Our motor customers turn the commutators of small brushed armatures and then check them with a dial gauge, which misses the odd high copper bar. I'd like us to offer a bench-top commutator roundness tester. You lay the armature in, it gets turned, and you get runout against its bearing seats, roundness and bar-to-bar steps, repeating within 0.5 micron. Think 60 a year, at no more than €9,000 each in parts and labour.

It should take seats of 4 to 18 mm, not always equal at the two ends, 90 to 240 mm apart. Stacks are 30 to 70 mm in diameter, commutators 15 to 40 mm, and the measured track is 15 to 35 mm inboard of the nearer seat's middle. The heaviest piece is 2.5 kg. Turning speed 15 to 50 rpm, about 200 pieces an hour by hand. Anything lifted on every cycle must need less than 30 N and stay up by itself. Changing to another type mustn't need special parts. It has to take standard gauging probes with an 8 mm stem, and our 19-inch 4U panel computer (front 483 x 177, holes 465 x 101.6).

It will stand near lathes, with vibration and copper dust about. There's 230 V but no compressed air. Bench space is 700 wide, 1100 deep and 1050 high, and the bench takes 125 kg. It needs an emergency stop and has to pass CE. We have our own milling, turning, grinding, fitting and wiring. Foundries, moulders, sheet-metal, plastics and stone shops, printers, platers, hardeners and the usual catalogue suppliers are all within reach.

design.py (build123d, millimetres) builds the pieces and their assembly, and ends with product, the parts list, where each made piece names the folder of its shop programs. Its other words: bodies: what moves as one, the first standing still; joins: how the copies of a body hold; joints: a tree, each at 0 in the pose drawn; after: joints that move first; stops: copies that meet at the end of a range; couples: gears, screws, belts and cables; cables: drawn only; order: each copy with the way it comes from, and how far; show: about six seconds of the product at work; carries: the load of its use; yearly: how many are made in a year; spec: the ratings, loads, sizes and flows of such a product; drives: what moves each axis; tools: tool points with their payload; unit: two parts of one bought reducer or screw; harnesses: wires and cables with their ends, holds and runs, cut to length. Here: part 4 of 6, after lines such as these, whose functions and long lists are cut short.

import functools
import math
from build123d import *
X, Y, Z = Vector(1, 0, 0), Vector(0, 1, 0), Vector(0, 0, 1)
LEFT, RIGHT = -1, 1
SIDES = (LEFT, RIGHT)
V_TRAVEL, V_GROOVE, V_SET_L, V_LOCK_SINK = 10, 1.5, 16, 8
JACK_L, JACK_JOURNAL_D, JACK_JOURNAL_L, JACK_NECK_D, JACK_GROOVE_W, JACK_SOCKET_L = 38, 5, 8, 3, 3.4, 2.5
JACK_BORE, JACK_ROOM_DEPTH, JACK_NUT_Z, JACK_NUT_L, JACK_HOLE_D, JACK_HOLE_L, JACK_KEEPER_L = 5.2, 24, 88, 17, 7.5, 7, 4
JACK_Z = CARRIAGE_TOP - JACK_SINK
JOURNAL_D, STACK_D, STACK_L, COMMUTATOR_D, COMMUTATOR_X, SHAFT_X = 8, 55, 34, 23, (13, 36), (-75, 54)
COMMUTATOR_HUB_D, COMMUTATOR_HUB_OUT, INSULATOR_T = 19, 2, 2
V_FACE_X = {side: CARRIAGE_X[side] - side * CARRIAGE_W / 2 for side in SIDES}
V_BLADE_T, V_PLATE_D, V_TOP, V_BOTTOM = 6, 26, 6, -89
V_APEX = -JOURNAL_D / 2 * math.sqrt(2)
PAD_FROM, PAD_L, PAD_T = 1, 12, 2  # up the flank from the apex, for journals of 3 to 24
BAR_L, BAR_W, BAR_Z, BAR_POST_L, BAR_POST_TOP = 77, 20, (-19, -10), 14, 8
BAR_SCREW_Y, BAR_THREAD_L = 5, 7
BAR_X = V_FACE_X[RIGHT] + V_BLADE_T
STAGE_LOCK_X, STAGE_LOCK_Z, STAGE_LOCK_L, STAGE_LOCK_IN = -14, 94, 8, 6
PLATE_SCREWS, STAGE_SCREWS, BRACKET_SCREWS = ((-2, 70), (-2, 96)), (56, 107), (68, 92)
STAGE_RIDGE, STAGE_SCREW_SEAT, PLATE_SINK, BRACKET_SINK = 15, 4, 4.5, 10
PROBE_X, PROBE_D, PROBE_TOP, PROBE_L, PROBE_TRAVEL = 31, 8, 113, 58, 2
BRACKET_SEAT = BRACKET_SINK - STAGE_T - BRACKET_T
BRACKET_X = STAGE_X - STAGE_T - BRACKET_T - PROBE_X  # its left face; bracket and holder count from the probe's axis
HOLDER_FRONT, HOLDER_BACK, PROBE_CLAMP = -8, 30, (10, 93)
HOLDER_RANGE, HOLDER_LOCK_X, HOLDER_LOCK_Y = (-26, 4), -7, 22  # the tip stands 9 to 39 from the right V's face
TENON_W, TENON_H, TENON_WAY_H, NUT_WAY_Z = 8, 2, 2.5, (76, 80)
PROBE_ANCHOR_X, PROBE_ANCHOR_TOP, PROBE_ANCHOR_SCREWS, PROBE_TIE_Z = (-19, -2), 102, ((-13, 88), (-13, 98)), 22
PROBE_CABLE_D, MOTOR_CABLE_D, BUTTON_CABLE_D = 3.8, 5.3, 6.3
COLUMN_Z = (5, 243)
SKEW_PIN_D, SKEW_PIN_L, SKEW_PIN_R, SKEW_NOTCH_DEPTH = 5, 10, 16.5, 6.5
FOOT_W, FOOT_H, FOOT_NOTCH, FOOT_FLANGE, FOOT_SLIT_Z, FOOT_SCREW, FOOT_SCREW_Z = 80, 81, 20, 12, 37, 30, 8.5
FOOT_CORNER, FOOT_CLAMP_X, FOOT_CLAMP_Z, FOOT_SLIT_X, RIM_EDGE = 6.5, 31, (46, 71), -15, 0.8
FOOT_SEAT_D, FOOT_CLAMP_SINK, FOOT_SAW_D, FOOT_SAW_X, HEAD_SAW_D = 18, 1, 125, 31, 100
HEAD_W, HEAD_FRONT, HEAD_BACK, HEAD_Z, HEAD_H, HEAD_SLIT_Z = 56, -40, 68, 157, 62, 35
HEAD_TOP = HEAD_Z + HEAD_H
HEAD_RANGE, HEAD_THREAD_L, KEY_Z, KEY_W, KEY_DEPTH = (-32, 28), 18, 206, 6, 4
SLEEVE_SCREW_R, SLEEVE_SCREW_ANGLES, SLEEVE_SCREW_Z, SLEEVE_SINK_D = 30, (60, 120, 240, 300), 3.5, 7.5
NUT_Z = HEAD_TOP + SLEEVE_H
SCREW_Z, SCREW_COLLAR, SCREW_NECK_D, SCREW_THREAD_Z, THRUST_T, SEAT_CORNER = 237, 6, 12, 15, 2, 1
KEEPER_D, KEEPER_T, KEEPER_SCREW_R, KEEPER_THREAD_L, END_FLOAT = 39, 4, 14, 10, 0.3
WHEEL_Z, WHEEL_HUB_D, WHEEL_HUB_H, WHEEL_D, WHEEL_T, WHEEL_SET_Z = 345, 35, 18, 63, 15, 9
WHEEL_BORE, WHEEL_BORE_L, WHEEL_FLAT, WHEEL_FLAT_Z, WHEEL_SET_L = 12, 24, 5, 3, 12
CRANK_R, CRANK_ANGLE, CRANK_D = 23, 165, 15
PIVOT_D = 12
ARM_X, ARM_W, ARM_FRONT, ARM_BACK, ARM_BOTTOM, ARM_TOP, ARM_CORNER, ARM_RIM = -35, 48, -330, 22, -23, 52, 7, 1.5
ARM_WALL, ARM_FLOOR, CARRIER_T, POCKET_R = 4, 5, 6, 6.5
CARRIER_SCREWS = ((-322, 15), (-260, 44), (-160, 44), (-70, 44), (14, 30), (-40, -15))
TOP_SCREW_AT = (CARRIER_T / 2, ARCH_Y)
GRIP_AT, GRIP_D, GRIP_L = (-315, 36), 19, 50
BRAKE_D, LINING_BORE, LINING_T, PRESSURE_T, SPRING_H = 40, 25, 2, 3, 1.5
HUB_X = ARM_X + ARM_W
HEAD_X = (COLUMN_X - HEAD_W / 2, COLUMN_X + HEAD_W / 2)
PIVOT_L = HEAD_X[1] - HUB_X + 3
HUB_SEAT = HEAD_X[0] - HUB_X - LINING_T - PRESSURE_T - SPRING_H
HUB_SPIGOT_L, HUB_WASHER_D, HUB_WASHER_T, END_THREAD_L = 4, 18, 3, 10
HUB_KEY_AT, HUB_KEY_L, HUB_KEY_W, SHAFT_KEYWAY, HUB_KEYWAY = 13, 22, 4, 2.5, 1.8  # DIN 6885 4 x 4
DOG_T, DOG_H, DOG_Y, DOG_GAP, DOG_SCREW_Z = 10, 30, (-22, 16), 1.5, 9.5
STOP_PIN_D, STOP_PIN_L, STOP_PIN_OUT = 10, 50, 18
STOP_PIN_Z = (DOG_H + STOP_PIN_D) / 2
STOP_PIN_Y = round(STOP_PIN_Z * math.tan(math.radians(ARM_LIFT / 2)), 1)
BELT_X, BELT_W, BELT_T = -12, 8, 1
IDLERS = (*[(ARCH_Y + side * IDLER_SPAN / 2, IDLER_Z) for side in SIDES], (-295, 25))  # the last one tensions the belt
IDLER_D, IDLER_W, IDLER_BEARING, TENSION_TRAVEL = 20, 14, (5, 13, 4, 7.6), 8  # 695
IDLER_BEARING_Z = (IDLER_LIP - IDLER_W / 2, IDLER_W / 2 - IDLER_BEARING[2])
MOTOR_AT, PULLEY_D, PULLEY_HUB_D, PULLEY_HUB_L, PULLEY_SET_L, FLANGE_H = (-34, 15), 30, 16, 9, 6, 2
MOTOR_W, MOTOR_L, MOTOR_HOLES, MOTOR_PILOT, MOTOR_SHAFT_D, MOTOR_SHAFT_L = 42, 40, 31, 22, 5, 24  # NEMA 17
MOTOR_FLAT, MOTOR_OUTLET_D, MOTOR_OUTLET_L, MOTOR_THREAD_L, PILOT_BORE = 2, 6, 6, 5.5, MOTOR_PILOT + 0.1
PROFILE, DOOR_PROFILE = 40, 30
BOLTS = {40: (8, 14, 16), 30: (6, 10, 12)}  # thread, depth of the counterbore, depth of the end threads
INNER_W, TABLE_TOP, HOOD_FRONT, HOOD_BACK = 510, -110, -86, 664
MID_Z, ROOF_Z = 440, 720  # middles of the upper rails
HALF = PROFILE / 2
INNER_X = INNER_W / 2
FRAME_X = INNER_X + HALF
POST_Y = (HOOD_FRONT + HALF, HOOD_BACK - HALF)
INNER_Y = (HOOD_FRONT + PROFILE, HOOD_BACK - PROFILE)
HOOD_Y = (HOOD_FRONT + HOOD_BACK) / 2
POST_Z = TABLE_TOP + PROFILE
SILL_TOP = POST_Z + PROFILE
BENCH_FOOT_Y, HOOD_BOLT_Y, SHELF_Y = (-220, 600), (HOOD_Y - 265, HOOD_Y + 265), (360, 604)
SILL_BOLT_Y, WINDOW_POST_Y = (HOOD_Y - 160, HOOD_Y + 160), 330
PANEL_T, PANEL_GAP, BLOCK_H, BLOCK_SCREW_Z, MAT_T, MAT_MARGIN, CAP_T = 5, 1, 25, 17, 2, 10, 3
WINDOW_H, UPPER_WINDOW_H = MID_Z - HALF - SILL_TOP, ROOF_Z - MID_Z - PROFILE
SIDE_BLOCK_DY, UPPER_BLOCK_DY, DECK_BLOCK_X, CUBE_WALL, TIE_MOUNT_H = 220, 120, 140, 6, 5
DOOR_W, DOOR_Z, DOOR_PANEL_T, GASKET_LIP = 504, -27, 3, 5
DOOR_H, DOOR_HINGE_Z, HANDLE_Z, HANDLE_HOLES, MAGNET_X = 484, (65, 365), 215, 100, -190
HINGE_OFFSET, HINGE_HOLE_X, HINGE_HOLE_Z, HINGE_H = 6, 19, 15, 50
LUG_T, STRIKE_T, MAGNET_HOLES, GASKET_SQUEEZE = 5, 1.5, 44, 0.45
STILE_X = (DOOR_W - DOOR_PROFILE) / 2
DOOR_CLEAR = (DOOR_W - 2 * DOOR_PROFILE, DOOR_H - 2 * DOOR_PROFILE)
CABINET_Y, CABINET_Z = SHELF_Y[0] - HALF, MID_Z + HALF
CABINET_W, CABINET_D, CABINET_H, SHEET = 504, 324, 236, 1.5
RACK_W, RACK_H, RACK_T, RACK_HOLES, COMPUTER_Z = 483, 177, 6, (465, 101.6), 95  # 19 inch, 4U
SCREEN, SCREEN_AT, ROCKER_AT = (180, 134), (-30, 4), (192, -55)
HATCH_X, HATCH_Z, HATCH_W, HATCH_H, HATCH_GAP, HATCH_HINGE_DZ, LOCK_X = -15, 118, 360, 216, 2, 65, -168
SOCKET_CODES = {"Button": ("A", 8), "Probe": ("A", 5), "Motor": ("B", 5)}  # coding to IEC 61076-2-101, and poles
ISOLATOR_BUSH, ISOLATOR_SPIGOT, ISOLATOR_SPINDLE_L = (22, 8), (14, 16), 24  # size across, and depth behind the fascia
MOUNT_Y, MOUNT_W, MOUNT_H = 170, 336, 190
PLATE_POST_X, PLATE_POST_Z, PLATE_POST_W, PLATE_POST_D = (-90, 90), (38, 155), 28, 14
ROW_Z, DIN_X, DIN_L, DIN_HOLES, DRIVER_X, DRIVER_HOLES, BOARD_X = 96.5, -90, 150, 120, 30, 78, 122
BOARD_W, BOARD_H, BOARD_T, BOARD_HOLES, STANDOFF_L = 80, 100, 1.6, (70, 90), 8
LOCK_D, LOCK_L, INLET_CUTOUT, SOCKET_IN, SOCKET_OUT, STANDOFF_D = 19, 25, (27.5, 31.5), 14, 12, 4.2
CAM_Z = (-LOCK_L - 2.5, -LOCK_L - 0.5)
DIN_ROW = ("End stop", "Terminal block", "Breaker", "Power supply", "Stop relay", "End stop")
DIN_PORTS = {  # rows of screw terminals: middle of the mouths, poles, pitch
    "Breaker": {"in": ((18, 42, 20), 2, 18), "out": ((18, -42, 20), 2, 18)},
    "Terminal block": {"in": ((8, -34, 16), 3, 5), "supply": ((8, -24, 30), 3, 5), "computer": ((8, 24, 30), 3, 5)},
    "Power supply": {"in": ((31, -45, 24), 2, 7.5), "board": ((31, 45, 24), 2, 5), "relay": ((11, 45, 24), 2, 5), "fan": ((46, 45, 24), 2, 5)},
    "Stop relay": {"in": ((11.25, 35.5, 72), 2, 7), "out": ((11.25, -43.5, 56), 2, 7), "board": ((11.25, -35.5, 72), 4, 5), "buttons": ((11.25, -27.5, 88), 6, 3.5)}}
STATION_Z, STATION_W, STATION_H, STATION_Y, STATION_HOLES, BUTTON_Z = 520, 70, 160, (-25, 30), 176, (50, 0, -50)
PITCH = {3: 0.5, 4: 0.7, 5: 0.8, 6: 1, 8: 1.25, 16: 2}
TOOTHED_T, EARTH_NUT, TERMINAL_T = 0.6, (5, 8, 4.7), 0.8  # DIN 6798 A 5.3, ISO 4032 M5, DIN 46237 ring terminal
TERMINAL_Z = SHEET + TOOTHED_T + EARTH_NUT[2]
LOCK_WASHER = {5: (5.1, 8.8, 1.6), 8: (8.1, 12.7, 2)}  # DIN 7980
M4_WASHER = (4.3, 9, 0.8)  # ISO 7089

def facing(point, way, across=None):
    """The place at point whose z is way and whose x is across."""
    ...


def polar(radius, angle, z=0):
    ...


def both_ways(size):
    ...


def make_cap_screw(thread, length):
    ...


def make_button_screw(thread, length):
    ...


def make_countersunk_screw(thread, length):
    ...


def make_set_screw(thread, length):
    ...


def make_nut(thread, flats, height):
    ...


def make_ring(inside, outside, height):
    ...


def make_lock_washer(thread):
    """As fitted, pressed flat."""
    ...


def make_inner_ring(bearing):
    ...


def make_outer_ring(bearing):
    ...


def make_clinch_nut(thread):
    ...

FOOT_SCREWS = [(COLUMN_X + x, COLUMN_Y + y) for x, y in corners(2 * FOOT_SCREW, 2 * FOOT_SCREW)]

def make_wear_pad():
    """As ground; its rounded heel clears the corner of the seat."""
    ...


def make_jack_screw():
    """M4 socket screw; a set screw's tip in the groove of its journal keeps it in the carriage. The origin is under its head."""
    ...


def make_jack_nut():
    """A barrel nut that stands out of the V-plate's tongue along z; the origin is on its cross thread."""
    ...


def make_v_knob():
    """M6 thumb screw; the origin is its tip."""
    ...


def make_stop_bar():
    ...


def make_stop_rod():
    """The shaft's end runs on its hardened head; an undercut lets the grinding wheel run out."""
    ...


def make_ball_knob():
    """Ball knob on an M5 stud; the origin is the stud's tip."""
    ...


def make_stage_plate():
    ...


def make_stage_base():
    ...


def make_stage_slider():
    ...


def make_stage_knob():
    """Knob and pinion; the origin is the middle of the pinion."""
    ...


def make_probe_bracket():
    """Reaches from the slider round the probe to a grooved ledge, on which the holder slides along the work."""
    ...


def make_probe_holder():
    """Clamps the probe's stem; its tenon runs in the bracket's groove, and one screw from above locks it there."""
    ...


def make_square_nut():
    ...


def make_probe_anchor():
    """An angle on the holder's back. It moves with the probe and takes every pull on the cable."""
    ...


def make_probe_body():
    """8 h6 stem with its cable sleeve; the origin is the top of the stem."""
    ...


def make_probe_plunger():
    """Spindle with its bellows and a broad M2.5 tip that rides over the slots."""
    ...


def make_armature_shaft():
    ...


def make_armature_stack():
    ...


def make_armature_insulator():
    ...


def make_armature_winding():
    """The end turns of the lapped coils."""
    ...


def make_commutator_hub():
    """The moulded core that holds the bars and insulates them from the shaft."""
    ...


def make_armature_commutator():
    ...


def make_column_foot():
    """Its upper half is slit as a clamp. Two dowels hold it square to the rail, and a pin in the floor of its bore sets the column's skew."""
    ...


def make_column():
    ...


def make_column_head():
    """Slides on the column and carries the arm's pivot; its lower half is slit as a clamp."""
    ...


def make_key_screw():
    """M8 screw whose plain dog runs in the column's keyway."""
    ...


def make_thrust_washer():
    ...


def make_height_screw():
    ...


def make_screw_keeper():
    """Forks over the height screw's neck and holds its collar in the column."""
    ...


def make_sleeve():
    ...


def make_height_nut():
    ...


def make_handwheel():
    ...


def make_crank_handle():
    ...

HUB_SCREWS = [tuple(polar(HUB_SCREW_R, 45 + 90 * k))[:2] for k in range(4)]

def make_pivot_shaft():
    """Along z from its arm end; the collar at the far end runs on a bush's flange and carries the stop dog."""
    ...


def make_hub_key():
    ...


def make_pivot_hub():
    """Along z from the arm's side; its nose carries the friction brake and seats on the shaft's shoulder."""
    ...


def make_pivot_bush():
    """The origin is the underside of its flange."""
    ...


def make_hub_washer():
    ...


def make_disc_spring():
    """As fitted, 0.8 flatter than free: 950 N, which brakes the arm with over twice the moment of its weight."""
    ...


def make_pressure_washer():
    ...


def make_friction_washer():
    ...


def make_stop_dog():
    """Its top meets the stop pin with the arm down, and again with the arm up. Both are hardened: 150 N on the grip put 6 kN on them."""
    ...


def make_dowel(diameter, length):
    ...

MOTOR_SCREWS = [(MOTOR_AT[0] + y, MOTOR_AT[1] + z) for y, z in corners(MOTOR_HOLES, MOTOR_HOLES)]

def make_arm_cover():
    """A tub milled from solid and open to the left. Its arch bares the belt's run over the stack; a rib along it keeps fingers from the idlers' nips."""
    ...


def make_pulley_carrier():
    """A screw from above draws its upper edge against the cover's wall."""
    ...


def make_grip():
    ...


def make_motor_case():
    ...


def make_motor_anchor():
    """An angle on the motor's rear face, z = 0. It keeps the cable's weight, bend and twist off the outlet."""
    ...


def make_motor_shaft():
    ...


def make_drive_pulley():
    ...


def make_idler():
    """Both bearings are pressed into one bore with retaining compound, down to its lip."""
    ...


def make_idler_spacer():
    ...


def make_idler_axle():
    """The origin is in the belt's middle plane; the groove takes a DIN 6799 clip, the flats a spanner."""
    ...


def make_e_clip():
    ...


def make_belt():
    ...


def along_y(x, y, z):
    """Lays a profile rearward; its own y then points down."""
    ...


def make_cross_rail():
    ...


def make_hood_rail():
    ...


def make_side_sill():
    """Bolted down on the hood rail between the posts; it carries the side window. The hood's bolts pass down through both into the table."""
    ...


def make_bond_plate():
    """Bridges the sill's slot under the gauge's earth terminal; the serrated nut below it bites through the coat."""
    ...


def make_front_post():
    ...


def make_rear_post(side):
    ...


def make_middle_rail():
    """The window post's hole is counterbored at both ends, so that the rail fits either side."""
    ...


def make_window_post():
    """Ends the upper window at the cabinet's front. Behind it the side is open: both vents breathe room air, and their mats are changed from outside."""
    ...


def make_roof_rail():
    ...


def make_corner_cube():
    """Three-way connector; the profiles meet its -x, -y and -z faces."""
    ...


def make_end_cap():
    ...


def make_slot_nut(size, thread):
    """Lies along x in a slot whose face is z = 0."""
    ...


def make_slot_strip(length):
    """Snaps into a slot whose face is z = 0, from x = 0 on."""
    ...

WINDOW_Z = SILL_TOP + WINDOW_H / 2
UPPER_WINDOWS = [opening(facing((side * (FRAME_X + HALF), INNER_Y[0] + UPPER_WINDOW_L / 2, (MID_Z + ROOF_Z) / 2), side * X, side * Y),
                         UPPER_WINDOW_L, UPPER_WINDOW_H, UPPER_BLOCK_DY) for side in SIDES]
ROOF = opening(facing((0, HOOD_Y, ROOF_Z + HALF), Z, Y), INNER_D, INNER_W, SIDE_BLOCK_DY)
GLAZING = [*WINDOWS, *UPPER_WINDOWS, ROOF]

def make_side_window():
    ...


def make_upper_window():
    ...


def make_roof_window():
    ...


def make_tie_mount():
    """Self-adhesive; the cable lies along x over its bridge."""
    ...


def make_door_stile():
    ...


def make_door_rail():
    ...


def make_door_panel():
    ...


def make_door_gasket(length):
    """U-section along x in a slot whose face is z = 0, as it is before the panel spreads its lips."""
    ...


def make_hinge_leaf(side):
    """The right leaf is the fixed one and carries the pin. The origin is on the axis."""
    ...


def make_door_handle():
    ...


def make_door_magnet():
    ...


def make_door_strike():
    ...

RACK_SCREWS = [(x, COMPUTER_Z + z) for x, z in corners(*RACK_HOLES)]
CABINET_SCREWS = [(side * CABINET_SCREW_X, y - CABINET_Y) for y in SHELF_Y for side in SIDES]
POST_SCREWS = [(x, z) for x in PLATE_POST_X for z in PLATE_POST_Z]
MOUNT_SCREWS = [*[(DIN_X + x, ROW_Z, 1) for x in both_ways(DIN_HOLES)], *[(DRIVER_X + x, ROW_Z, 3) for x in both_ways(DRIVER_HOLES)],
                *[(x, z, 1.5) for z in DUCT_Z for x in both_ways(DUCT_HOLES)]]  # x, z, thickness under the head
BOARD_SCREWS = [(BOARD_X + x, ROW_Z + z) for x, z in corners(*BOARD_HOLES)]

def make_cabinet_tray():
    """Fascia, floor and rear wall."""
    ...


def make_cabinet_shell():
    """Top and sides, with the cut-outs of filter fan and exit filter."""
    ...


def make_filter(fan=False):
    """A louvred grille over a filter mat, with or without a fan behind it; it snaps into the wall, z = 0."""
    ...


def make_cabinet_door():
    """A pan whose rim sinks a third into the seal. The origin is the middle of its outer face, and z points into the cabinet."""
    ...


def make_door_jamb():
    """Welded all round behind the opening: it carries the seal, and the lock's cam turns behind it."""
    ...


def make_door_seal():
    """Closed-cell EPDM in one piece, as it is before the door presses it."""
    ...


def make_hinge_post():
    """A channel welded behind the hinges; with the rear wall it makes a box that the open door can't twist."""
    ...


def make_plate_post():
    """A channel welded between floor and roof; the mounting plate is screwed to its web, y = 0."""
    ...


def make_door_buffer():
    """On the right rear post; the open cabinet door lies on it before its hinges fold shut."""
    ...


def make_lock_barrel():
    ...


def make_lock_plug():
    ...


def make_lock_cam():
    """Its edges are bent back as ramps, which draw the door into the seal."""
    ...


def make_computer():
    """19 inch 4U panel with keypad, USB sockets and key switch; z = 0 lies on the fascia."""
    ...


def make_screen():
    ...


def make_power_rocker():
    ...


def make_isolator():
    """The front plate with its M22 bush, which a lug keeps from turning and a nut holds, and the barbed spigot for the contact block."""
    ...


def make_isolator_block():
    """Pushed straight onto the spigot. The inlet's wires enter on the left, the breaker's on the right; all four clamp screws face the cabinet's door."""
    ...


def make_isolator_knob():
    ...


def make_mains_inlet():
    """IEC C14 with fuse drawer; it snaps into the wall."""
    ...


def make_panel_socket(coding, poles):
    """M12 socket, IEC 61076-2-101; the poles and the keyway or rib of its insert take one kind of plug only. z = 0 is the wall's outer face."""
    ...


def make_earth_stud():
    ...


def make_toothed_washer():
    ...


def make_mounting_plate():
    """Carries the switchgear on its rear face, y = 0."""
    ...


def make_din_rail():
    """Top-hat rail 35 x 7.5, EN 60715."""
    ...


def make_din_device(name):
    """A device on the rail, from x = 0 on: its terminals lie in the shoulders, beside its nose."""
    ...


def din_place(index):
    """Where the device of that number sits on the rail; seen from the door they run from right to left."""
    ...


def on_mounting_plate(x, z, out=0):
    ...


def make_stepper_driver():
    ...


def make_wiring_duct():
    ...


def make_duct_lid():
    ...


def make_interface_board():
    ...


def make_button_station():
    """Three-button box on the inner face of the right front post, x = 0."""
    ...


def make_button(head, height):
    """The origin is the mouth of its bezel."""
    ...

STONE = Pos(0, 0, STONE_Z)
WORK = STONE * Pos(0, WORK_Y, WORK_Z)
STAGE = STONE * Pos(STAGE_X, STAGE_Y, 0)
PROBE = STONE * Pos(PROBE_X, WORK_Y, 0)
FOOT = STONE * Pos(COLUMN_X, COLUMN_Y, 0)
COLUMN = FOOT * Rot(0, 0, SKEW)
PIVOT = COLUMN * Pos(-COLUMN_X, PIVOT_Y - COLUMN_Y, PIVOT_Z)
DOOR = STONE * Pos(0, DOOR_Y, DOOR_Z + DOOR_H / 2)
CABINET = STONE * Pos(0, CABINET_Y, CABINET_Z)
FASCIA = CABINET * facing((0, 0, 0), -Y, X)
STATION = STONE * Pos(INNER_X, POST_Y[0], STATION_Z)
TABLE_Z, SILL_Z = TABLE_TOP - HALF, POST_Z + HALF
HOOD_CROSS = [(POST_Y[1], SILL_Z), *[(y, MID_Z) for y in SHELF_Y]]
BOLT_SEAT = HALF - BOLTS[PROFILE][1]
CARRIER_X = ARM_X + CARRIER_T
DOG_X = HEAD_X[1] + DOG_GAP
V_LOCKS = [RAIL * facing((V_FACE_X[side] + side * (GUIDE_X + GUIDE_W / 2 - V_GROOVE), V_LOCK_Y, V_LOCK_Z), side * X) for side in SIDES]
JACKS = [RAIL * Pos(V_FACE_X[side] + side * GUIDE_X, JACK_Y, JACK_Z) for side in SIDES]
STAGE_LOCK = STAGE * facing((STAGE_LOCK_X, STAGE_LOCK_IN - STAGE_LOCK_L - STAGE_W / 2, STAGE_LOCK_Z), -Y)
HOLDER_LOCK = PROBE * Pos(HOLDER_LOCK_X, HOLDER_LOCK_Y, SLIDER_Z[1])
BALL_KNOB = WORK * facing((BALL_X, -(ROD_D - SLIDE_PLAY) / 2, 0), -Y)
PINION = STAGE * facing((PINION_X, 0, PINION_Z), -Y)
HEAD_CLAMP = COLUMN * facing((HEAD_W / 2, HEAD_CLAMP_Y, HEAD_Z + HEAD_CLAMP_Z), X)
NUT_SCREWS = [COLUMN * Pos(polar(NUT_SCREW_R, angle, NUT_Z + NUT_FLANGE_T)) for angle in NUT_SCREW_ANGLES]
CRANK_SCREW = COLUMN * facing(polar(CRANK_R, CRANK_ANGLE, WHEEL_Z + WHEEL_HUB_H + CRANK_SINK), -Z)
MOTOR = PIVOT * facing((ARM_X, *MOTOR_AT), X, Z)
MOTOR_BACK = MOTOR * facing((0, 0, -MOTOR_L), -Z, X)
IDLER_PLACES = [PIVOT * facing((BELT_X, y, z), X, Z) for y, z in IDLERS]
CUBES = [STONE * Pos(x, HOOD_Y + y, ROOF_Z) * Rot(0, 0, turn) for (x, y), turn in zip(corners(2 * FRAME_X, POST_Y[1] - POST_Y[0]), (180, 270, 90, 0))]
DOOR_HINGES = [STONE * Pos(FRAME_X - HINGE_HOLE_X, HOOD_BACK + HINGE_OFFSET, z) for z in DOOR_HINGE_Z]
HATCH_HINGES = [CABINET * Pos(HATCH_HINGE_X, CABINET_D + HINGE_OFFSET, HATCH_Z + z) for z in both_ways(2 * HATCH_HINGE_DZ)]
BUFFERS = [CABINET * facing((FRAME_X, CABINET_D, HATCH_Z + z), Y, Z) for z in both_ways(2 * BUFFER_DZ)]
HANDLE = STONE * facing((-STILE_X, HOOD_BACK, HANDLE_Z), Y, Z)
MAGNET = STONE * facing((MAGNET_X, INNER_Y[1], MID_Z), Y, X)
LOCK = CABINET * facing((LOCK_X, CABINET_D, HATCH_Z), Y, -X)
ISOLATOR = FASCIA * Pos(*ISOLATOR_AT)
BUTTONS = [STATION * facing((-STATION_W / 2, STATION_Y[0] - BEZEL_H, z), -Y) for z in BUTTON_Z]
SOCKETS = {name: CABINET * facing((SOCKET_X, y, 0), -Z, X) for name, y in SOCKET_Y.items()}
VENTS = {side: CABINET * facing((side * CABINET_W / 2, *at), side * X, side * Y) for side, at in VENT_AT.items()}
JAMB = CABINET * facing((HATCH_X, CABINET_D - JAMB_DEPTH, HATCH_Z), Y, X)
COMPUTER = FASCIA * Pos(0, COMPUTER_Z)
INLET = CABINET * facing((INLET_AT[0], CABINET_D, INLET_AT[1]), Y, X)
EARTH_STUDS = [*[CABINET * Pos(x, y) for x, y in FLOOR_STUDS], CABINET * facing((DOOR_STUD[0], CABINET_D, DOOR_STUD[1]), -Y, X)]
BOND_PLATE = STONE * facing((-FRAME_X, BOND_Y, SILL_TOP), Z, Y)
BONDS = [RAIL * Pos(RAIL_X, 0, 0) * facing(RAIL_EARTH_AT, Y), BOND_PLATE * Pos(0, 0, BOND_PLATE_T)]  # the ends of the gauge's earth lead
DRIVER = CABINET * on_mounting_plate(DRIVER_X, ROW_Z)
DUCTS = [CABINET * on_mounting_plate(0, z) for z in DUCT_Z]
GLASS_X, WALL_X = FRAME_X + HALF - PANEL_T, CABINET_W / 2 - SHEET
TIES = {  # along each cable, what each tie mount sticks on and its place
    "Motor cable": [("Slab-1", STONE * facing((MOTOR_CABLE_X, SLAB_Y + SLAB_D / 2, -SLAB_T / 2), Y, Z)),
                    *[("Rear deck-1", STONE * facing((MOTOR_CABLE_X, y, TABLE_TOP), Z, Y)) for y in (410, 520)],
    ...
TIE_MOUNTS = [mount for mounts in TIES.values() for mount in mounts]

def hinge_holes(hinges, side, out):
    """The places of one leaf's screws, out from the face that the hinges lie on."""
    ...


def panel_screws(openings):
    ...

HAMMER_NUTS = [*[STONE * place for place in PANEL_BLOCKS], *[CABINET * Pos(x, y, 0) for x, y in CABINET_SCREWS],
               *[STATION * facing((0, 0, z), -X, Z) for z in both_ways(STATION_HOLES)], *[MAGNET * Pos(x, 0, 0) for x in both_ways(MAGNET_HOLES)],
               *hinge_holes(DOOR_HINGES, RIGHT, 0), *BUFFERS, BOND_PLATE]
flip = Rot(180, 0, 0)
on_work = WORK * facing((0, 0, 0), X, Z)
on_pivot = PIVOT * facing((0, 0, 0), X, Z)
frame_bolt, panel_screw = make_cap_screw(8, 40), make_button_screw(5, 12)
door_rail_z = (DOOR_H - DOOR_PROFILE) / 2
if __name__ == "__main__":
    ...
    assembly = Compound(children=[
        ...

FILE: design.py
        *[WORK * Pos(V_FACE_X[side] + side * V_BLADE_T / 2, 0, V_APEX) * Rot(0, 0, turn) * Rot(45, 0, 0) * Pos(0, PAD_FROM, 0) * make_wear_pad() for side in SIDES for turn in (180, 0)],  # Wear pad
        *[place * make_jack_screw() for place in JACKS],  # Jack screw
        *[place * facing((0, JACK_NECK_D / 2 + 0.2 + JACK_KEEPER_L, -JACK_JOURNAL_L / 2), Y) * make_set_screw(3, JACK_KEEPER_L) for place in JACKS],  # Jack keeper
        *[place * facing((0, 0, JACK_NUT_Z - JACK_Z), -Y, Z) * make_jack_nut() for place in JACKS],  # Jack nut
        V_LOCKS[0] * Pos(0, 0, V_SET_L) * make_set_screw(6, V_SET_L),  # V set screw-1
        V_LOCKS[1] * make_v_knob(),  # V knob-1
        WORK * Pos(BAR_X, 0, 0) * make_stop_bar(),  # Stop bar-1
        *[WORK * facing((V_FACE_X[RIGHT], y, sum(BAR_Z) / 2), -X) * make_countersunk_screw(3, 12) for y in both_ways(2 * BAR_SCREW_Y)],  # Bar screw
        on_work * Pos(0, 0, SHAFT_X[1]) * make_stop_rod(),  # Stop rod-1
        BALL_KNOB * make_ball_knob(),  # Ball knob-1

        STAGE * make_stage_plate(),  # Stage plate-1
        *[STAGE * facing((PLATE_SINK, y, z), -X) * make_cap_screw(4, 12) for y, z in PLATE_SCREWS],  # Stage screw
        STAGE * make_stage_base(),  # Stage base-1
        *[STAGE * facing((-STAGE_SCREW_SEAT, 0, z), -X) * make_cap_screw(4, 12) for z in STAGE_SCREWS],  # Stage screw
        STAGE * make_stage_slider(),  # Stage slider-1
        PINION * make_stage_knob(),  # Stage knob-1
        STAGE_LOCK * make_cap_screw(4, STAGE_LOCK_L),  # Stage lock-1
        PROBE * make_probe_bracket(),  # Probe bracket-1
        *[STAGE * facing((BRACKET_SEAT, 0, z), -X) * make_cap_screw(4, 12) for z in BRACKET_SCREWS],  # Bracket screw
        PROBE * make_probe_holder(),  # Probe holder-1
        HOLDER_LOCK * make_ring(*M4_WASHER),  # Holder washer-1
        HOLDER_LOCK * Pos(0, 0, M4_WASHER[2]) * make_cap_screw(4, 25),  # Holder screw-1
        PROBE * Pos(HOLDER_LOCK_X, HOLDER_LOCK_Y, NUT_WAY_Z[1]) * flip * make_square_nut(),  # Holder nut-1
        PROBE * facing((BRACKET_X + BRACKET_SINK, *PROBE_CLAMP), -X) * make_cap_screw(4, 35),  # Probe clamp screw-1
        PROBE * Pos(0, 0, PROBE_TOP) * make_probe_body(),  # Probe body-1
        PROBE * Pos(0, 0, PROBE_TOP) * make_probe_plunger(),  # Probe plunger-1
        PROBE * make_probe_anchor(),  # Probe anchor-1
        *[PROBE * facing((x, HOLDER_BACK + SHEET, z), Y) * make_button_screw(3, 6) for x, z in PROBE_ANCHOR_SCREWS],  # Anchor screw

        on_work * make_armature_shaft(),  # Armature shaft-1
        on_work * make_armature_stack(),  # Armature stack-1
        *[on_work * end * make_armature_insulator() for end in (Pos(), Pos(0, 0, -STACK_L) * flip)],  # Armature insulator
        *[on_work * end * Pos(0, 0, INSULATOR_T) * make_armature_winding() for end in (Pos(), Pos(0, 0, -STACK_L) * flip)],  # Armature winding
        on_work * Pos(0, 0, COMMUTATOR_X[0]) * make_commutator_hub(),  # Commutator hub-1
        on_work * make_armature_commutator(),  # Armature commutator-1

        FOOT * make_column_foot(),  # Column foot-1
        COLUMN * Pos(-SKEW_PIN_R, 0, 0) * make_dowel(SKEW_PIN_D, SKEW_PIN_L),  # Skew pin-1
        *[STONE * Pos(x, y, FOOT_SCREW_Z) * make_cap_screw(8, 30) for x, y in FOOT_SCREWS],  # Stone screw

        *[FOOT * facing((FOOT_CLAMP_X, FOOT_W / 2 - FOOT_NOTCH - FOOT_CLAMP_SINK, z), Y) * make_cap_screw(8, 35) for z in FOOT_CLAMP_Z],  # Foot clamp screw
        COLUMN * Pos(0, 0, COLUMN_Z[0]) * make_column(),  # Column-1
        COLUMN * Pos(0, 0, HEAD_Z) * make_column_head(),  # Column head-1
        HEAD_CLAMP * make_lock_washer(8),  # Head clamp washer-1
        HEAD_CLAMP * Pos(0, 0, LOCK_WASHER[8][2]) * make_cap_screw(8, 45),  # Head clamp screw-1
        COLUMN * facing((-HEAD_W / 2, 0, KEY_Z), -X) * make_key_screw(),  # Key screw-1
        COLUMN * Pos(0, 0, SCREW_Z - THRUST_T) * make_thrust_washer(),  # Thrust washer-1
        COLUMN * Pos(0, 0, SCREW_Z) * make_height_screw(),  # Height screw-1
        COLUMN * Pos(0, 0, COLUMN_Z[1]) * make_screw_keeper(),  # Screw keeper-1
        *[COLUMN * Pos(0, y, COLUMN_Z[1] + KEEPER_T) * make_button_screw(4, 12) for y in both_ways(2 * KEEPER_SCREW_R)],  # Keeper screw
        COLUMN * Pos(0, 0, HEAD_TOP) * make_sleeve(),  # Sleeve-1
        *[COLUMN * Pos(polar(SLEEVE_SCREW_R, angle, HEAD_TOP + SLEEVE_SCREW_Z)) * make_cap_screw(4, 12) for angle in SLEEVE_SCREW_ANGLES],  # Sleeve screw
        COLUMN * Pos(0, 0, NUT_Z) * make_height_nut(),  # Height nut-1
        *[place * make_lock_washer(5) for place in NUT_SCREWS],  # Nut washer
        *[place * Pos(0, 0, LOCK_WASHER[5][2]) * make_cap_screw(5, 16) for place in NUT_SCREWS],  # Nut screw
        COLUMN * Pos(0, 0, WHEEL_Z) * make_handwheel(),  # Handwheel-1
        COLUMN * facing((WHEEL_FLAT + WHEEL_SET_L, 0, WHEEL_Z + WHEEL_SET_Z), X) * make_set_screw(5, WHEEL_SET_L),  # Handwheel set screw-1
        COLUMN * Pos(polar(CRANK_R, CRANK_ANGLE, WHEEL_Z + WHEEL_HUB_H + WHEEL_T)) * make_crank_handle(),  # Crank handle-1
        CRANK_SCREW * make_lock_washer(5),  # Crank washer-1
        CRANK_SCREW * Pos(0, 0, LOCK_WASHER[5][2]) * make_cap_screw(5, 20),  # Crank screw-1

        *[PIVOT * facing((x, 0, 0), side * X) * make_pivot_bush() for x, side in zip(HEAD_X, SIDES)],  # Pivot bush
        on_pivot * Pos(0, 0, HEAD_X[1] - PIVOT_L) * make_pivot_shaft(),  # Pivot shaft-1
        PIVOT * Pos(HEAD_X[1] - PIVOT_L + HUB_KEY_AT, 0, PIVOT_D / 2 - SHAFT_KEYWAY) * make_hub_key(),  # Hub key-1
        on_pivot * Pos(0, 0, HUB_X) * make_pivot_hub(),  # Pivot hub-1
        on_pivot * Pos(0, 0, HUB_X - HUB_SPIGOT_L - HUB_WASHER_T) * make_hub_washer(),  # Hub washer-1
        on_pivot * Pos(0, 0, HUB_X - HUB_SPIGOT_L - HUB_WASHER_T) * flip * make_cap_screw(4, 12),  # Pivot end screw-1
        on_pivot * Pos(0, 0, HUB_X + HUB_SEAT) * make_disc_spring(),  # Disc spring-1
        on_pivot * Pos(0, 0, HUB_X + HUB_SEAT + SPRING_H) * make_pressure_washer(),  # Pressure washer-1
        on_pivot * Pos(0, 0, HEAD_X[0] - LINING_T) * make_friction_washer(),  # Friction washer-1
        PIVOT * Pos(DOG_X, 0, 0) * make_stop_dog(),  # Stop dog-1
        PIVOT * facing((DOG_X + DOG_T, 0, 0), X) * make_cap_screw(5, 12),  # Dog centre screw-1
        *[PIVOT * facing((DOG_X + DOG_T, 0, z), X) * make_cap_screw(4, 10) for z in both_ways(2 * DOG_SCREW_Z)],  # Dog screw
        PIVOT * facing((HEAD_X[1] + STOP_PIN_OUT, STOP_PIN_Y, STOP_PIN_Z), -X) * make_dowel(STOP_PIN_D, STOP_PIN_L),  # Stop pin-1

        PIVOT * Pos(ARM_X, 0, 0) * make_arm_cover(),  # Arm cover-1
        *[PIVOT * facing((HUB_X - ARM_FLOOR, y, z), -X) * make_cap_screw(4, 10) for y, z in HUB_SCREWS],  # Hub screw
        PIVOT * Pos(ARM_X, 0, 0) * make_pulley_carrier(),  # Pulley carrier-1
        *[PIVOT * facing((ARM_X, y, z), -X) * make_cap_screw(3, 12) for y, z in CARRIER_SCREWS],  # Carrier screw
        PIVOT * Pos(ARM_X, 0, ARM_TOP) * Pos(TOP_SCREW_AT) * make_button_screw(3, 10),  # Top screw-1
        PIVOT * facing((ARM_X, *GRIP_AT), -X) * make_grip(),  # Grip-1
        MOTOR * make_motor_case(),  # Motor case-1
        MOTOR * make_motor_shaft(),  # Motor shaft-1
        MOTOR_BACK * make_motor_anchor(),  # Motor anchor-1
        *[MOTOR_BACK * Pos(MOTOR_HOLES / 2, y, SHEET) * make_button_screw(3, 6) for y in both_ways(MOTOR_HOLES)],  # Anchor screw
        *[PIVOT * facing((CARRIER_X, y, z), X) * make_cap_screw(3, 10) for y, z in MOTOR_SCREWS],  # Motor screw
        MOTOR * Pos(0, 0, BELT_X - ARM_X) * make_drive_pulley(),  # Drive pulley-1
        MOTOR * facing((MOTOR_FLAT + PULLEY_SET_L, 0, BELT_X - ARM_X - (IDLER_W + PULLEY_HUB_L) / 2), X) * make_set_screw(4, PULLEY_SET_L),  # Pulley set screw-1
        *[place * make_idler_axle() for place in IDLER_PLACES],  # Idler axle
        *[PIVOT * facing((ARM_X, y, z), -X) * make_ring(*M4_WASHER) for y, z in IDLERS],  # Axle washer
        *[PIVOT * facing((ARM_X - M4_WASHER[2], y, z), -X) * make_button_screw(4, 12) for y, z in IDLERS],  # Axle screw
        *[place * make_idler() for place in IDLER_PLACES],  # Idler
        *[place * Pos(0, 0, z) * make_outer_ring(IDLER_BEARING) for place in IDLER_PLACES for z in IDLER_BEARING_Z],  # Idler bearing outer
        *[place * Pos(0, 0, z) * make_inner_ring(IDLER_BEARING) for place in IDLER_PLACES for z in IDLER_BEARING_Z],  # Idler bearing inner
        *[place * Pos(0, 0, IDLER_BEARING_Z[0] + IDLER_BEARING[2]) * make_idler_spacer() for place in IDLER_PLACES],  # Idler spacer
        *[place * Pos(0, 0, IDLER_W / 2) * make_e_clip() for place in IDLER_PLACES],  # Idler clip
        PIVOT * Pos(BELT_X, 0, 0) * make_belt(),  # Belt-1

        *[STONE * along_y(side * FRAME_X, HOOD_FRONT, TABLE_TOP + HALF) * make_hood_rail() for side in SIDES],  # Hood rail
        *[STONE * facing((side * FRAME_X, y, TABLE_TOP + HALF), way, X) * make_end_cap() for y, way in ((HOOD_FRONT, -Y), (HOOD_BACK, Y)) for side in SIDES],  # End cap
        *[STONE * facing((side * FRAME_X, y, TABLE_TOP), Z, Y) * make_slot_nut(PROFILE, 8) for y in HOOD_BOLT_Y for side in SIDES],  # Hood nut
        *[STONE * Pos(side * FRAME_X, y, SILL_Z + BOLT_SEAT) * make_cap_screw(8, 75) for y in HOOD_BOLT_Y for side in SIDES],  # Hood bolt
        *[STONE * Pos(side * FRAME_X, POST_Y[0], POST_Z) * make_front_post() for side in SIDES],  # Front post
        STONE * Pos(-FRAME_X, POST_Y[1], POST_Z) * make_rear_post(LEFT),  # Left rear post-1
        STONE * Pos(FRAME_X, POST_Y[1], POST_Z) * make_rear_post(RIGHT),  # Right rear post-1
        *[STONE * facing((side * FRAME_X, y, TABLE_TOP + HALF - BOLT_SEAT), -Z) * frame_bolt for side in SIDES for y in POST_Y],  # Frame bolt
        *[STONE * along_y(side * FRAME_X, INNER_Y[0], SILL_Z) * make_side_sill() for side in SIDES],  # Side sill
        *[STONE * facing((side * FRAME_X, y, POST_Z), Z, Y) * make_slot_nut(PROFILE, 8) for side in SIDES for y in SILL_BOLT_Y],  # Sill nut
        *[STONE * Pos(side * FRAME_X, y, SILL_Z + BOLT_SEAT) * make_cap_screw(8, 35) for side in SIDES for y in SILL_BOLT_Y],  # Sill bolt
        *[STONE * facing((side * FRAME_X, INNER_Y[0], MID_Z), Y, side * X) * make_middle_rail() for side in SIDES],  # Middle rail
        *[STONE * facing((side * FRAME_X, y + end * BOLT_SEAT, MID_Z), end * Y) * frame_bolt for y, end in zip(POST_Y, SIDES) for side in SIDES],  # Frame bolt
        *[STONE * facing((-INNER_X, y, z), X, Y) * make_cross_rail() for y, z in HOOD_CROSS],  # Cross rail
        *[STONE * facing((side * (FRAME_X + BOLT_SEAT), y, z), side * X) * frame_bolt for side in SIDES for y, z in HOOD_CROSS],  # Frame bolt
        *[STONE * facing((-INNER_X, y, ROOF_Z), X, Y) * make_cross_rail() for y in POST_Y],  # Cross rail
        *[STONE * along_y(side * FRAME_X, INNER_Y[0], ROOF_Z) * make_roof_rail() for side in SIDES],  # Roof rail
        *[STONE * Pos(side * FRAME_X, WINDOW_POST_Y, MID_Z + HALF) * make_window_post() for side in SIDES],  # Window post
        *[STONE * facing((side * FRAME_X, WINDOW_POST_Y, z + end * BOLT_SEAT), end * Z) * frame_bolt for z, end in zip((MID_Z, ROOF_Z), SIDES) for side in SIDES],  # Frame bolt
        *[place * make_corner_cube() for place in CUBES],  # Corner cube
        *[place * facing(way * (CUBE_WALL - HALF), way) * make_button_screw(8, 20) for way in (X, Y, Z) for place in CUBES],  # Cube screw
        *[STONE * facing((side * FRAME_X, HOOD_FRONT, POST_Z), -Y, Z) * make_slot_strip(PROFILE + WINDOW_H) for side in SIDES],  # Post strip
        *[STONE * facing((side * INNER_X, POST_Y[0], POST_Z), -side * X, Z) * make_slot_strip(PROFILE + WINDOW_H) for side in SIDES],  # Post strip
        STONE * facing((-FRAME_X, INNER_Y[1], SILL_TOP), -Y, Z) * make_slot_strip(WINDOW_H),  # Rear post strip-1
        STONE * facing((-INNER_X, INNER_Y[1], SILL_Z), -Y, X) * make_slot_strip(INNER_W),  # Sill strip-1
        STONE * facing((-INNER_X, CABINET_Y, MID_Z), -Y, X) * make_slot_strip(INNER_W),  # Shelf strip-1
        *[STONE * facing((side * INNER_X, HOOD_FRONT, TABLE_TOP + HALF), -side * X, Y) * make_slot_strip(HOOD_BACK - HOOD_FRONT) for side in SIDES],  # Rail strip
        *[STONE * facing((x, HOOD_Y, WINDOW_Z), X, Y) * make_side_window() for x in (-GLASS_X, GLASS_X + PANEL_T)],  # Side window
        *[STONE * opened[0] * make_upper_window() for opened in UPPER_WINDOWS],  # Upper window
        STONE * ROOF[0] * make_roof_window(),  # Roof window-1
        *[STONE * place * panel_screw for place in panel_screws(GLAZING)],  # Window screw
        *[place * make_tie_mount() for _, place in TIE_MOUNTS],  # Tie mount
        BOND_PLATE * make_bond_plate(),  # Bond plate-1
        *[place * make_toothed_washer() for place in BONDS],  # Bond washer
        *[place * Pos(0, 0, TOOTHED_T + TERMINAL_T) * panel_screw for place in BONDS],  # Bond screw

        *[DOOR * facing((side * STILE_X, 0, -DOOR_H / 2), Z, side * X) * make_door_stile() for side in SIDES],  # Door stile
        *[DOOR * facing((-DOOR_CLEAR[0] / 2, 0, end * door_rail_z), X, Y) * make_door_rail() for end in SIDES],  # Door rail
        *[DOOR * facing((side * (DOOR_W / 2 - BOLTS[DOOR_PROFILE][1]), 0, end * door_rail_z), side * X) * make_cap_screw(6, 30) for side in SIDES for end in SIDES],  # Door bolt
        *[DOOR * facing((0, 0, end * DOOR_CLEAR[1] / 2), -end * Z, X) * make_door_gasket(DOOR_CLEAR[0]) for end in SIDES],  # Rail gasket
        *[DOOR * facing((side * DOOR_CLEAR[0] / 2, 0, 0), -side * X, Z) * make_door_gasket(DOOR_CLEAR[1] - 2 * GASKET_LIP) for side in SIDES],  # Stile gasket
        DOOR * facing((0, 0, 0), -Y, X) * make_door_panel(),  # Door panel-1
        *[place * make_hinge_leaf(RIGHT) for place in DOOR_HINGES + HATCH_HINGES],  # Hinge fixed leaf
        *[place * make_hinge_leaf(LEFT) for place in DOOR_HINGES + HATCH_HINGES],  # Hinge moving leaf
        *[place * make_countersunk_screw(5, 12) for side in (RIGHT, LEFT) for place in hinge_holes(DOOR_HINGES + HATCH_HINGES, side, HINGE_OFFSET)],  # Hinge screw
        *[place * make_slot_nut(DOOR_PROFILE, 5) for place in hinge_holes(DOOR_HINGES, LEFT, 0)],  # Door nut
        HANDLE * make_door_handle(),  # Door handle-1
        *[HANDLE * Pos(x, 0, 0) * make_slot_nut(DOOR_PROFILE, 5) for x in both_ways(HANDLE_HOLES)],  # Door nut
        *[HANDLE * Pos(x, 0, LUG_T) * panel_screw for x in both_ways(HANDLE_HOLES)],  # Handle screw
        MAGNET * make_door_magnet(),  # Door magnet-1
        *[MAGNET * Pos(x, 0, LUG_T) * panel_screw for x in both_ways(MAGNET_HOLES)],  # Magnet screw
        MAGNET * Pos(0, -2, PROFILE - DOOR_PROFILE - STRIKE_T) * make_door_strike(),  # Door strike-1

        CABINET * make_cabinet_tray(),  # Cabinet tray-1
        CABINET * make_cabinet_shell(),  # Cabinet shell-1
        *[CABINET * Pos(x, y, SHEET) * panel_screw for x, y in CABINET_SCREWS],  # Cabinet screw
        VENTS[RIGHT] * make_filter(fan=True),  # Filter fan-1
        VENTS[LEFT] * make_filter(),  # Exit filter-1
        JAMB * make_door_jamb(),  # Door jamb-1
        JAMB * Pos(0, 0, SHEET) * make_door_seal(),  # Door seal-1
        CABINET * Pos(0, CABINET_D - SHEET, 0) * make_hinge_post(),  # Hinge post-1
        CABINET * facing((HATCH_X, CABINET_D, HATCH_Z), -Y, X) * make_cabinet_door(),  # Cabinet door-1
        *[place * flip * make_clinch_nut(5) for side in SIDES for place in hinge_holes(HATCH_HINGES, side, -SHEET)],  # Clinch nut
        *[place * make_door_buffer() for place in BUFFERS],  # Door buffer
        LOCK * make_lock_barrel(),  # Lock barrel-1
        LOCK * Pos(0, 0, -SHEET) * flip * make_nut(LOCK_D, 22, 3),  # Lock nut-1
        LOCK * make_lock_plug(),  # Lock plug-1
        LOCK * make_lock_cam(),  # Lock cam-1
        LOCK * Pos(0, 0, CAM_Z[0]) * flip * make_ring(*M4_WASHER),  # Cam washer-1
        LOCK * Pos(0, 0, CAM_Z[0] - M4_WASHER[2]) * flip * make_button_screw(4, 8),  # Cam screw-1
        COMPUTER * make_computer(),  # Computer-1
        COMPUTER * Pos(*SCREEN_AT) * make_screen(),  # Screen-1
        COMPUTER * Pos(*ROCKER_AT) * make_power_rocker(),  # Power rocker-1
        *[FASCIA * Pos(x, z, -SHEET) * flip * make_clinch_nut(5) for x, z in RACK_SCREWS],  # Clinch nut
        *[FASCIA * Pos(x, z, RACK_T) * panel_screw for x, z in RACK_SCREWS],  # Computer screw
        ISOLATOR * make_isolator(),  # Isolator-1
        ISOLATOR * Pos(0, 0, -SHEET) * flip * make_nut(ISOLATOR_BUSH[0], 27, 5),  # Isolator nut-1
        ISOLATOR * make_isolator_block(),  # Isolator block-1
        ISOLATOR * make_isolator_knob(),  # Isolator knob-1
        INLET * make_mains_inlet(),  # Mains inlet-1
        SOCKETS["Button"] * make_panel_socket(*SOCKET_CODES["Button"]),  # Button socket-1
        SOCKETS["Probe"] * make_panel_socket(*SOCKET_CODES["Probe"]),  # Probe socket-1
        SOCKETS["Motor"] * make_panel_socket(*SOCKET_CODES["Motor"]),  # Motor socket-1
        *[place * Pos(0, 0, -SHEET) * flip * make_nut(12, 16, 3) for place in SOCKETS.values()],  # Socket nut
        *[place * make_earth_stud() for place in EARTH_STUDS],  # Earth stud
        *[place * Pos(0, 0, SHEET) * make_toothed_washer() for place in EARTH_STUDS],  # Earth washer
        *[place * Pos(0, 0, SHEET + TOOTHED_T) * make_nut(*EARTH_NUT) for place in EARTH_STUDS],  # Earth nut
        *[place * Pos(0, 0, TERMINAL_Z + TERMINAL_T) * make_toothed_washer() for place in EARTH_STUDS],  # Terminal washer
        *[place * Pos(0, 0, TERMINAL_Z + TERMINAL_T + TOOTHED_T) * make_nut(*EARTH_NUT) for place in EARTH_STUDS],  # Terminal nut
        CABINET * Pos(HATCH_X, MOUNT_Y, SHEET) * make_mounting_plate(),  # Mounting plate-1
        *[CABINET * Pos(HATCH_X + x, MOUNT_Y - SHEET, SHEET) * make_plate_post() for x in PLATE_POST_X],  # Plate post
        *[CABINET * on_mounting_plate(x, z, -2 * SHEET) * flip * make_clinch_nut(5) for x, z in POST_SCREWS],  # Clinch nut
        *[CABINET * on_mounting_plate(x, z) * make_button_screw(5, 8) for x, z in POST_SCREWS],  # Plate screw
        *[CABINET * on_mounting_plate(x, z, -SHEET) * flip * make_clinch_nut(4) for x, z, _ in MOUNT_SCREWS],  # Plate nut
        *[CABINET * on_mounting_plate(x, z, under) * make_button_screw(4, 8) for x, z, under in MOUNT_SCREWS],  # Device screw
        CABINET * on_mounting_plate(DIN_X, ROW_Z) * make_din_rail(),  # DIN rail-1
        *[CABINET * din_place(k) * make_din_device("End stop") for k in (0, 5)],  # End stop
        CABINET * din_place(1) * make_din_device("Terminal block"),  # Terminal block-1
        CABINET * din_place(2) * make_din_device("Breaker"),  # Breaker-1
        CABINET * din_place(3) * make_din_device("Power supply"),  # Power supply-1
        CABINET * din_place(4) * make_din_device("Stop relay"),  # Stop relay-1
        DRIVER * make_stepper_driver(),  # Stepper driver-1
        *[place * make_wiring_duct() for place in DUCTS],  # Wiring duct
        *[place * make_duct_lid() for place in DUCTS],  # Duct lid
        *[CABINET * on_mounting_plate(x, z, -SHEET) * make_ring(3, STANDOFF_D, STANDOFF_L) for x, z in BOARD_SCREWS],  # Standoff
        CABINET * on_mounting_plate(BOARD_X, ROW_Z, STANDOFF_L - SHEET) * make_interface_board(),  # Interface board-1
        *[CABINET * on_mounting_plate(x, z, STANDOFF_L - SHEET + BOARD_T) * make_button_screw(3, 6) for x, z in BOARD_SCREWS],  # Board screw
        STATION * make_button_station(),  # Button station-1
        *[STATION * facing((-LUG_T, 0, z), -X) * panel_screw for z in both_ways(STATION_HOLES)],  # Station screw
        BUTTONS[0] * make_button(40, 20),  # Emergency stop-1
        BUTTONS[1] * make_button(22, 5),  # Reset button-1
        BUTTONS[2] * make_button(22, 5),  # Start button-1
    ])


# ---------------------------------------------------------------- product

def copies(name, last, first=1):
    return [f"{name}-{k}" for k in range(first, last + 1)]


def one_each(*names):
    return [f"{name}-1" for name in names]


def point(place, *offset):
    return [round(v, 3) for v in (place * Pos(*offset)).position]


def way_of(place, way=Z):
    return [round(v, 6) for v in (place * Pos(way)).position - place.position]


def thread(male, diameter, start, end, pitch=None):
    start, end = ((0, 0, v) if isinstance(v, (int, float)) else v for v in (start, end))
    return {"male": male, "d": diameter, "pitch": pitch or PITCH[diameter], "from": list(start), "to": list(end)}


def made(material, finish, *names, **more):
    return {name: {"folder": name.lower().replace(" ", "_"), "material": material, "finish": finish, **more} for name in names}


def bought(name, material, finish, grams, **more):
    return {"bought": name, "material": material, "finish": finish, "grams": grams, **more}


def standard(size, *names):
    return {name: {"bought": size, "finish": "zinc steel" if size.startswith(("ISO", "CLINCH", "ST")) else "steel"} for name in names}


def put(names, way=None, travel=40, **more):
    names = [names] if isinstance(names, str) else names
    return {"put": names, **({"from": list(way), "travel": travel} if way is not None else {}), **more}


def group(name, *steps):
    return {"group": name, "steps": list(steps)}


def turned_in(first, last):
    """Each hammer nut drops into its slot and is turned a quarter."""
    return [put(f"Hammer nut-{k}", way_of(place), 25, turn={"at": point(place), "axis": way_of(place), "angle": 90})
            for k, place in enumerate(HAMMER_NUTS[first - 1:last], first)]


def blocks_on(first, last):
    """Nuts, then the panel blocks that face one way and their screws."""
    by_way = {}
    for k in range(first, last + 1):
        by_way.setdefault(tuple(way_of(HAMMER_NUTS[k - 1])), []).append(k)
    return [*turned_in(first, last), *[put([f"{name}-{k}" for k in numbers], way) for way, numbers in by_way.items() for name in ("Panel block", "Block screw")]]


def by_hatch(way, side, inward=100):
    """The way out of the cabinet from one of its sides, through the door's opening."""
    return [list(way * 40), list(-side * X * inward), list(Y * CABINET_D)]


def bearing(name, k):
    return [f"{name} bearing outer-{k}", f"{name} bearing inner-{k}"]


def joint(name, kind, on, place, way, span=None, **more):
    """A joint that moves the body of the same name."""
    return {"name": name, "type": kind, "on": on, "moves": name, "at": point(place), "axis": list(way), **({"range": list(span)} if span else {}), **more}


def lock_screw(name, on, place, way, size, engaged):
    """The joint of a lock screw, from tight until it leaves its thread."""
    return joint(name, "screw", on, place, way, (0, 360 * engaged / PITCH[size]), pitch=PITCH[size], comes_out=True)


def ties(cable, across=MOTOR_CABLE_D):
    """The holds t1, t2 and so on: a cable tie at each mount along a cable."""
    return {f"t{k}": {"tie": f"Tie mount-{TIE_MOUNTS.index((on, place)) + 1}", "at": point(place, 0, 0, TIE_MOUNT_H + across / 2 + 0.05), "along": way_of(place, X)}
            for k, (on, place) in enumerate(TIES[cable], 1)}


def mounts_on(*carriers):
    """Name and place of each tie mount that sticks on one of these copies."""
    return [(f"Tie mount-{k}", place) for k, (on, place) in enumerate(TIE_MOUNTS, 1) if on in carriers]


def stuck_on(*carriers):
    return [put(name, way_of(place)) for name, place in mounts_on(*carriers)]


def anchored(anchor, place, at, along):
    """The hold t0: the cable tie on the anchor that moves with the cable's unit."""
    return {"t0": {"tie": anchor, "at": point(place, *at), "along": way_of(place, along)}}


def plug(name):
    coding, poles = SOCKET_CODES[name]
    return {"on": f"{name} socket-1", "by": f"M12 {poles}", "at": point(SOCKETS[name], 0, 0, SOCKET_OUT), "out": list(-Z), "keyed": f"{coding}-coded"}


def lead(on, at, out):
    return {"on": on, "by": "lead", "at": at, "out": list(out)}

def m12_cable(kind, diameter, amps, nets, ends=("unit", "plug"), screen=None):
    """Cores from pin 1 on; a screen's drain wire takes its net to pin 5."""
    cores = [[net, str(pin), str(pin), colour, amps] for pin, (net, colour) in enumerate(zip(nets, M12_COLOURS[len(nets)]), 1)]
    return [{"kind": kind, "d": diameter, "from": ends[0], "to": ends[1], "cores": cores + ([[screen, "5", "5", "drain", 0]] if screen else [])}]


def ferrules(device, port, *nets):
    """Wires in a row of a rail device's terminals, by net; a pole that is None stays free."""
    (x, y, z), poles, pitch = DIN_PORTS[device][port]
    place = CABINET * din_place(DIN_ROW.index(device))
    pins = {net: x - (k - (poles - 1) / 2) * pitch for k, net in enumerate(nets) if net}
    return {"on": f"{device}-1", "by": "ferrule", "at": point(place, sum(pins.values()) / len(pins), y, z), "out": list(math.copysign(1, y) * Z),
            "pins": {net: point(place, u, y, z) for net, u in pins.items()}}
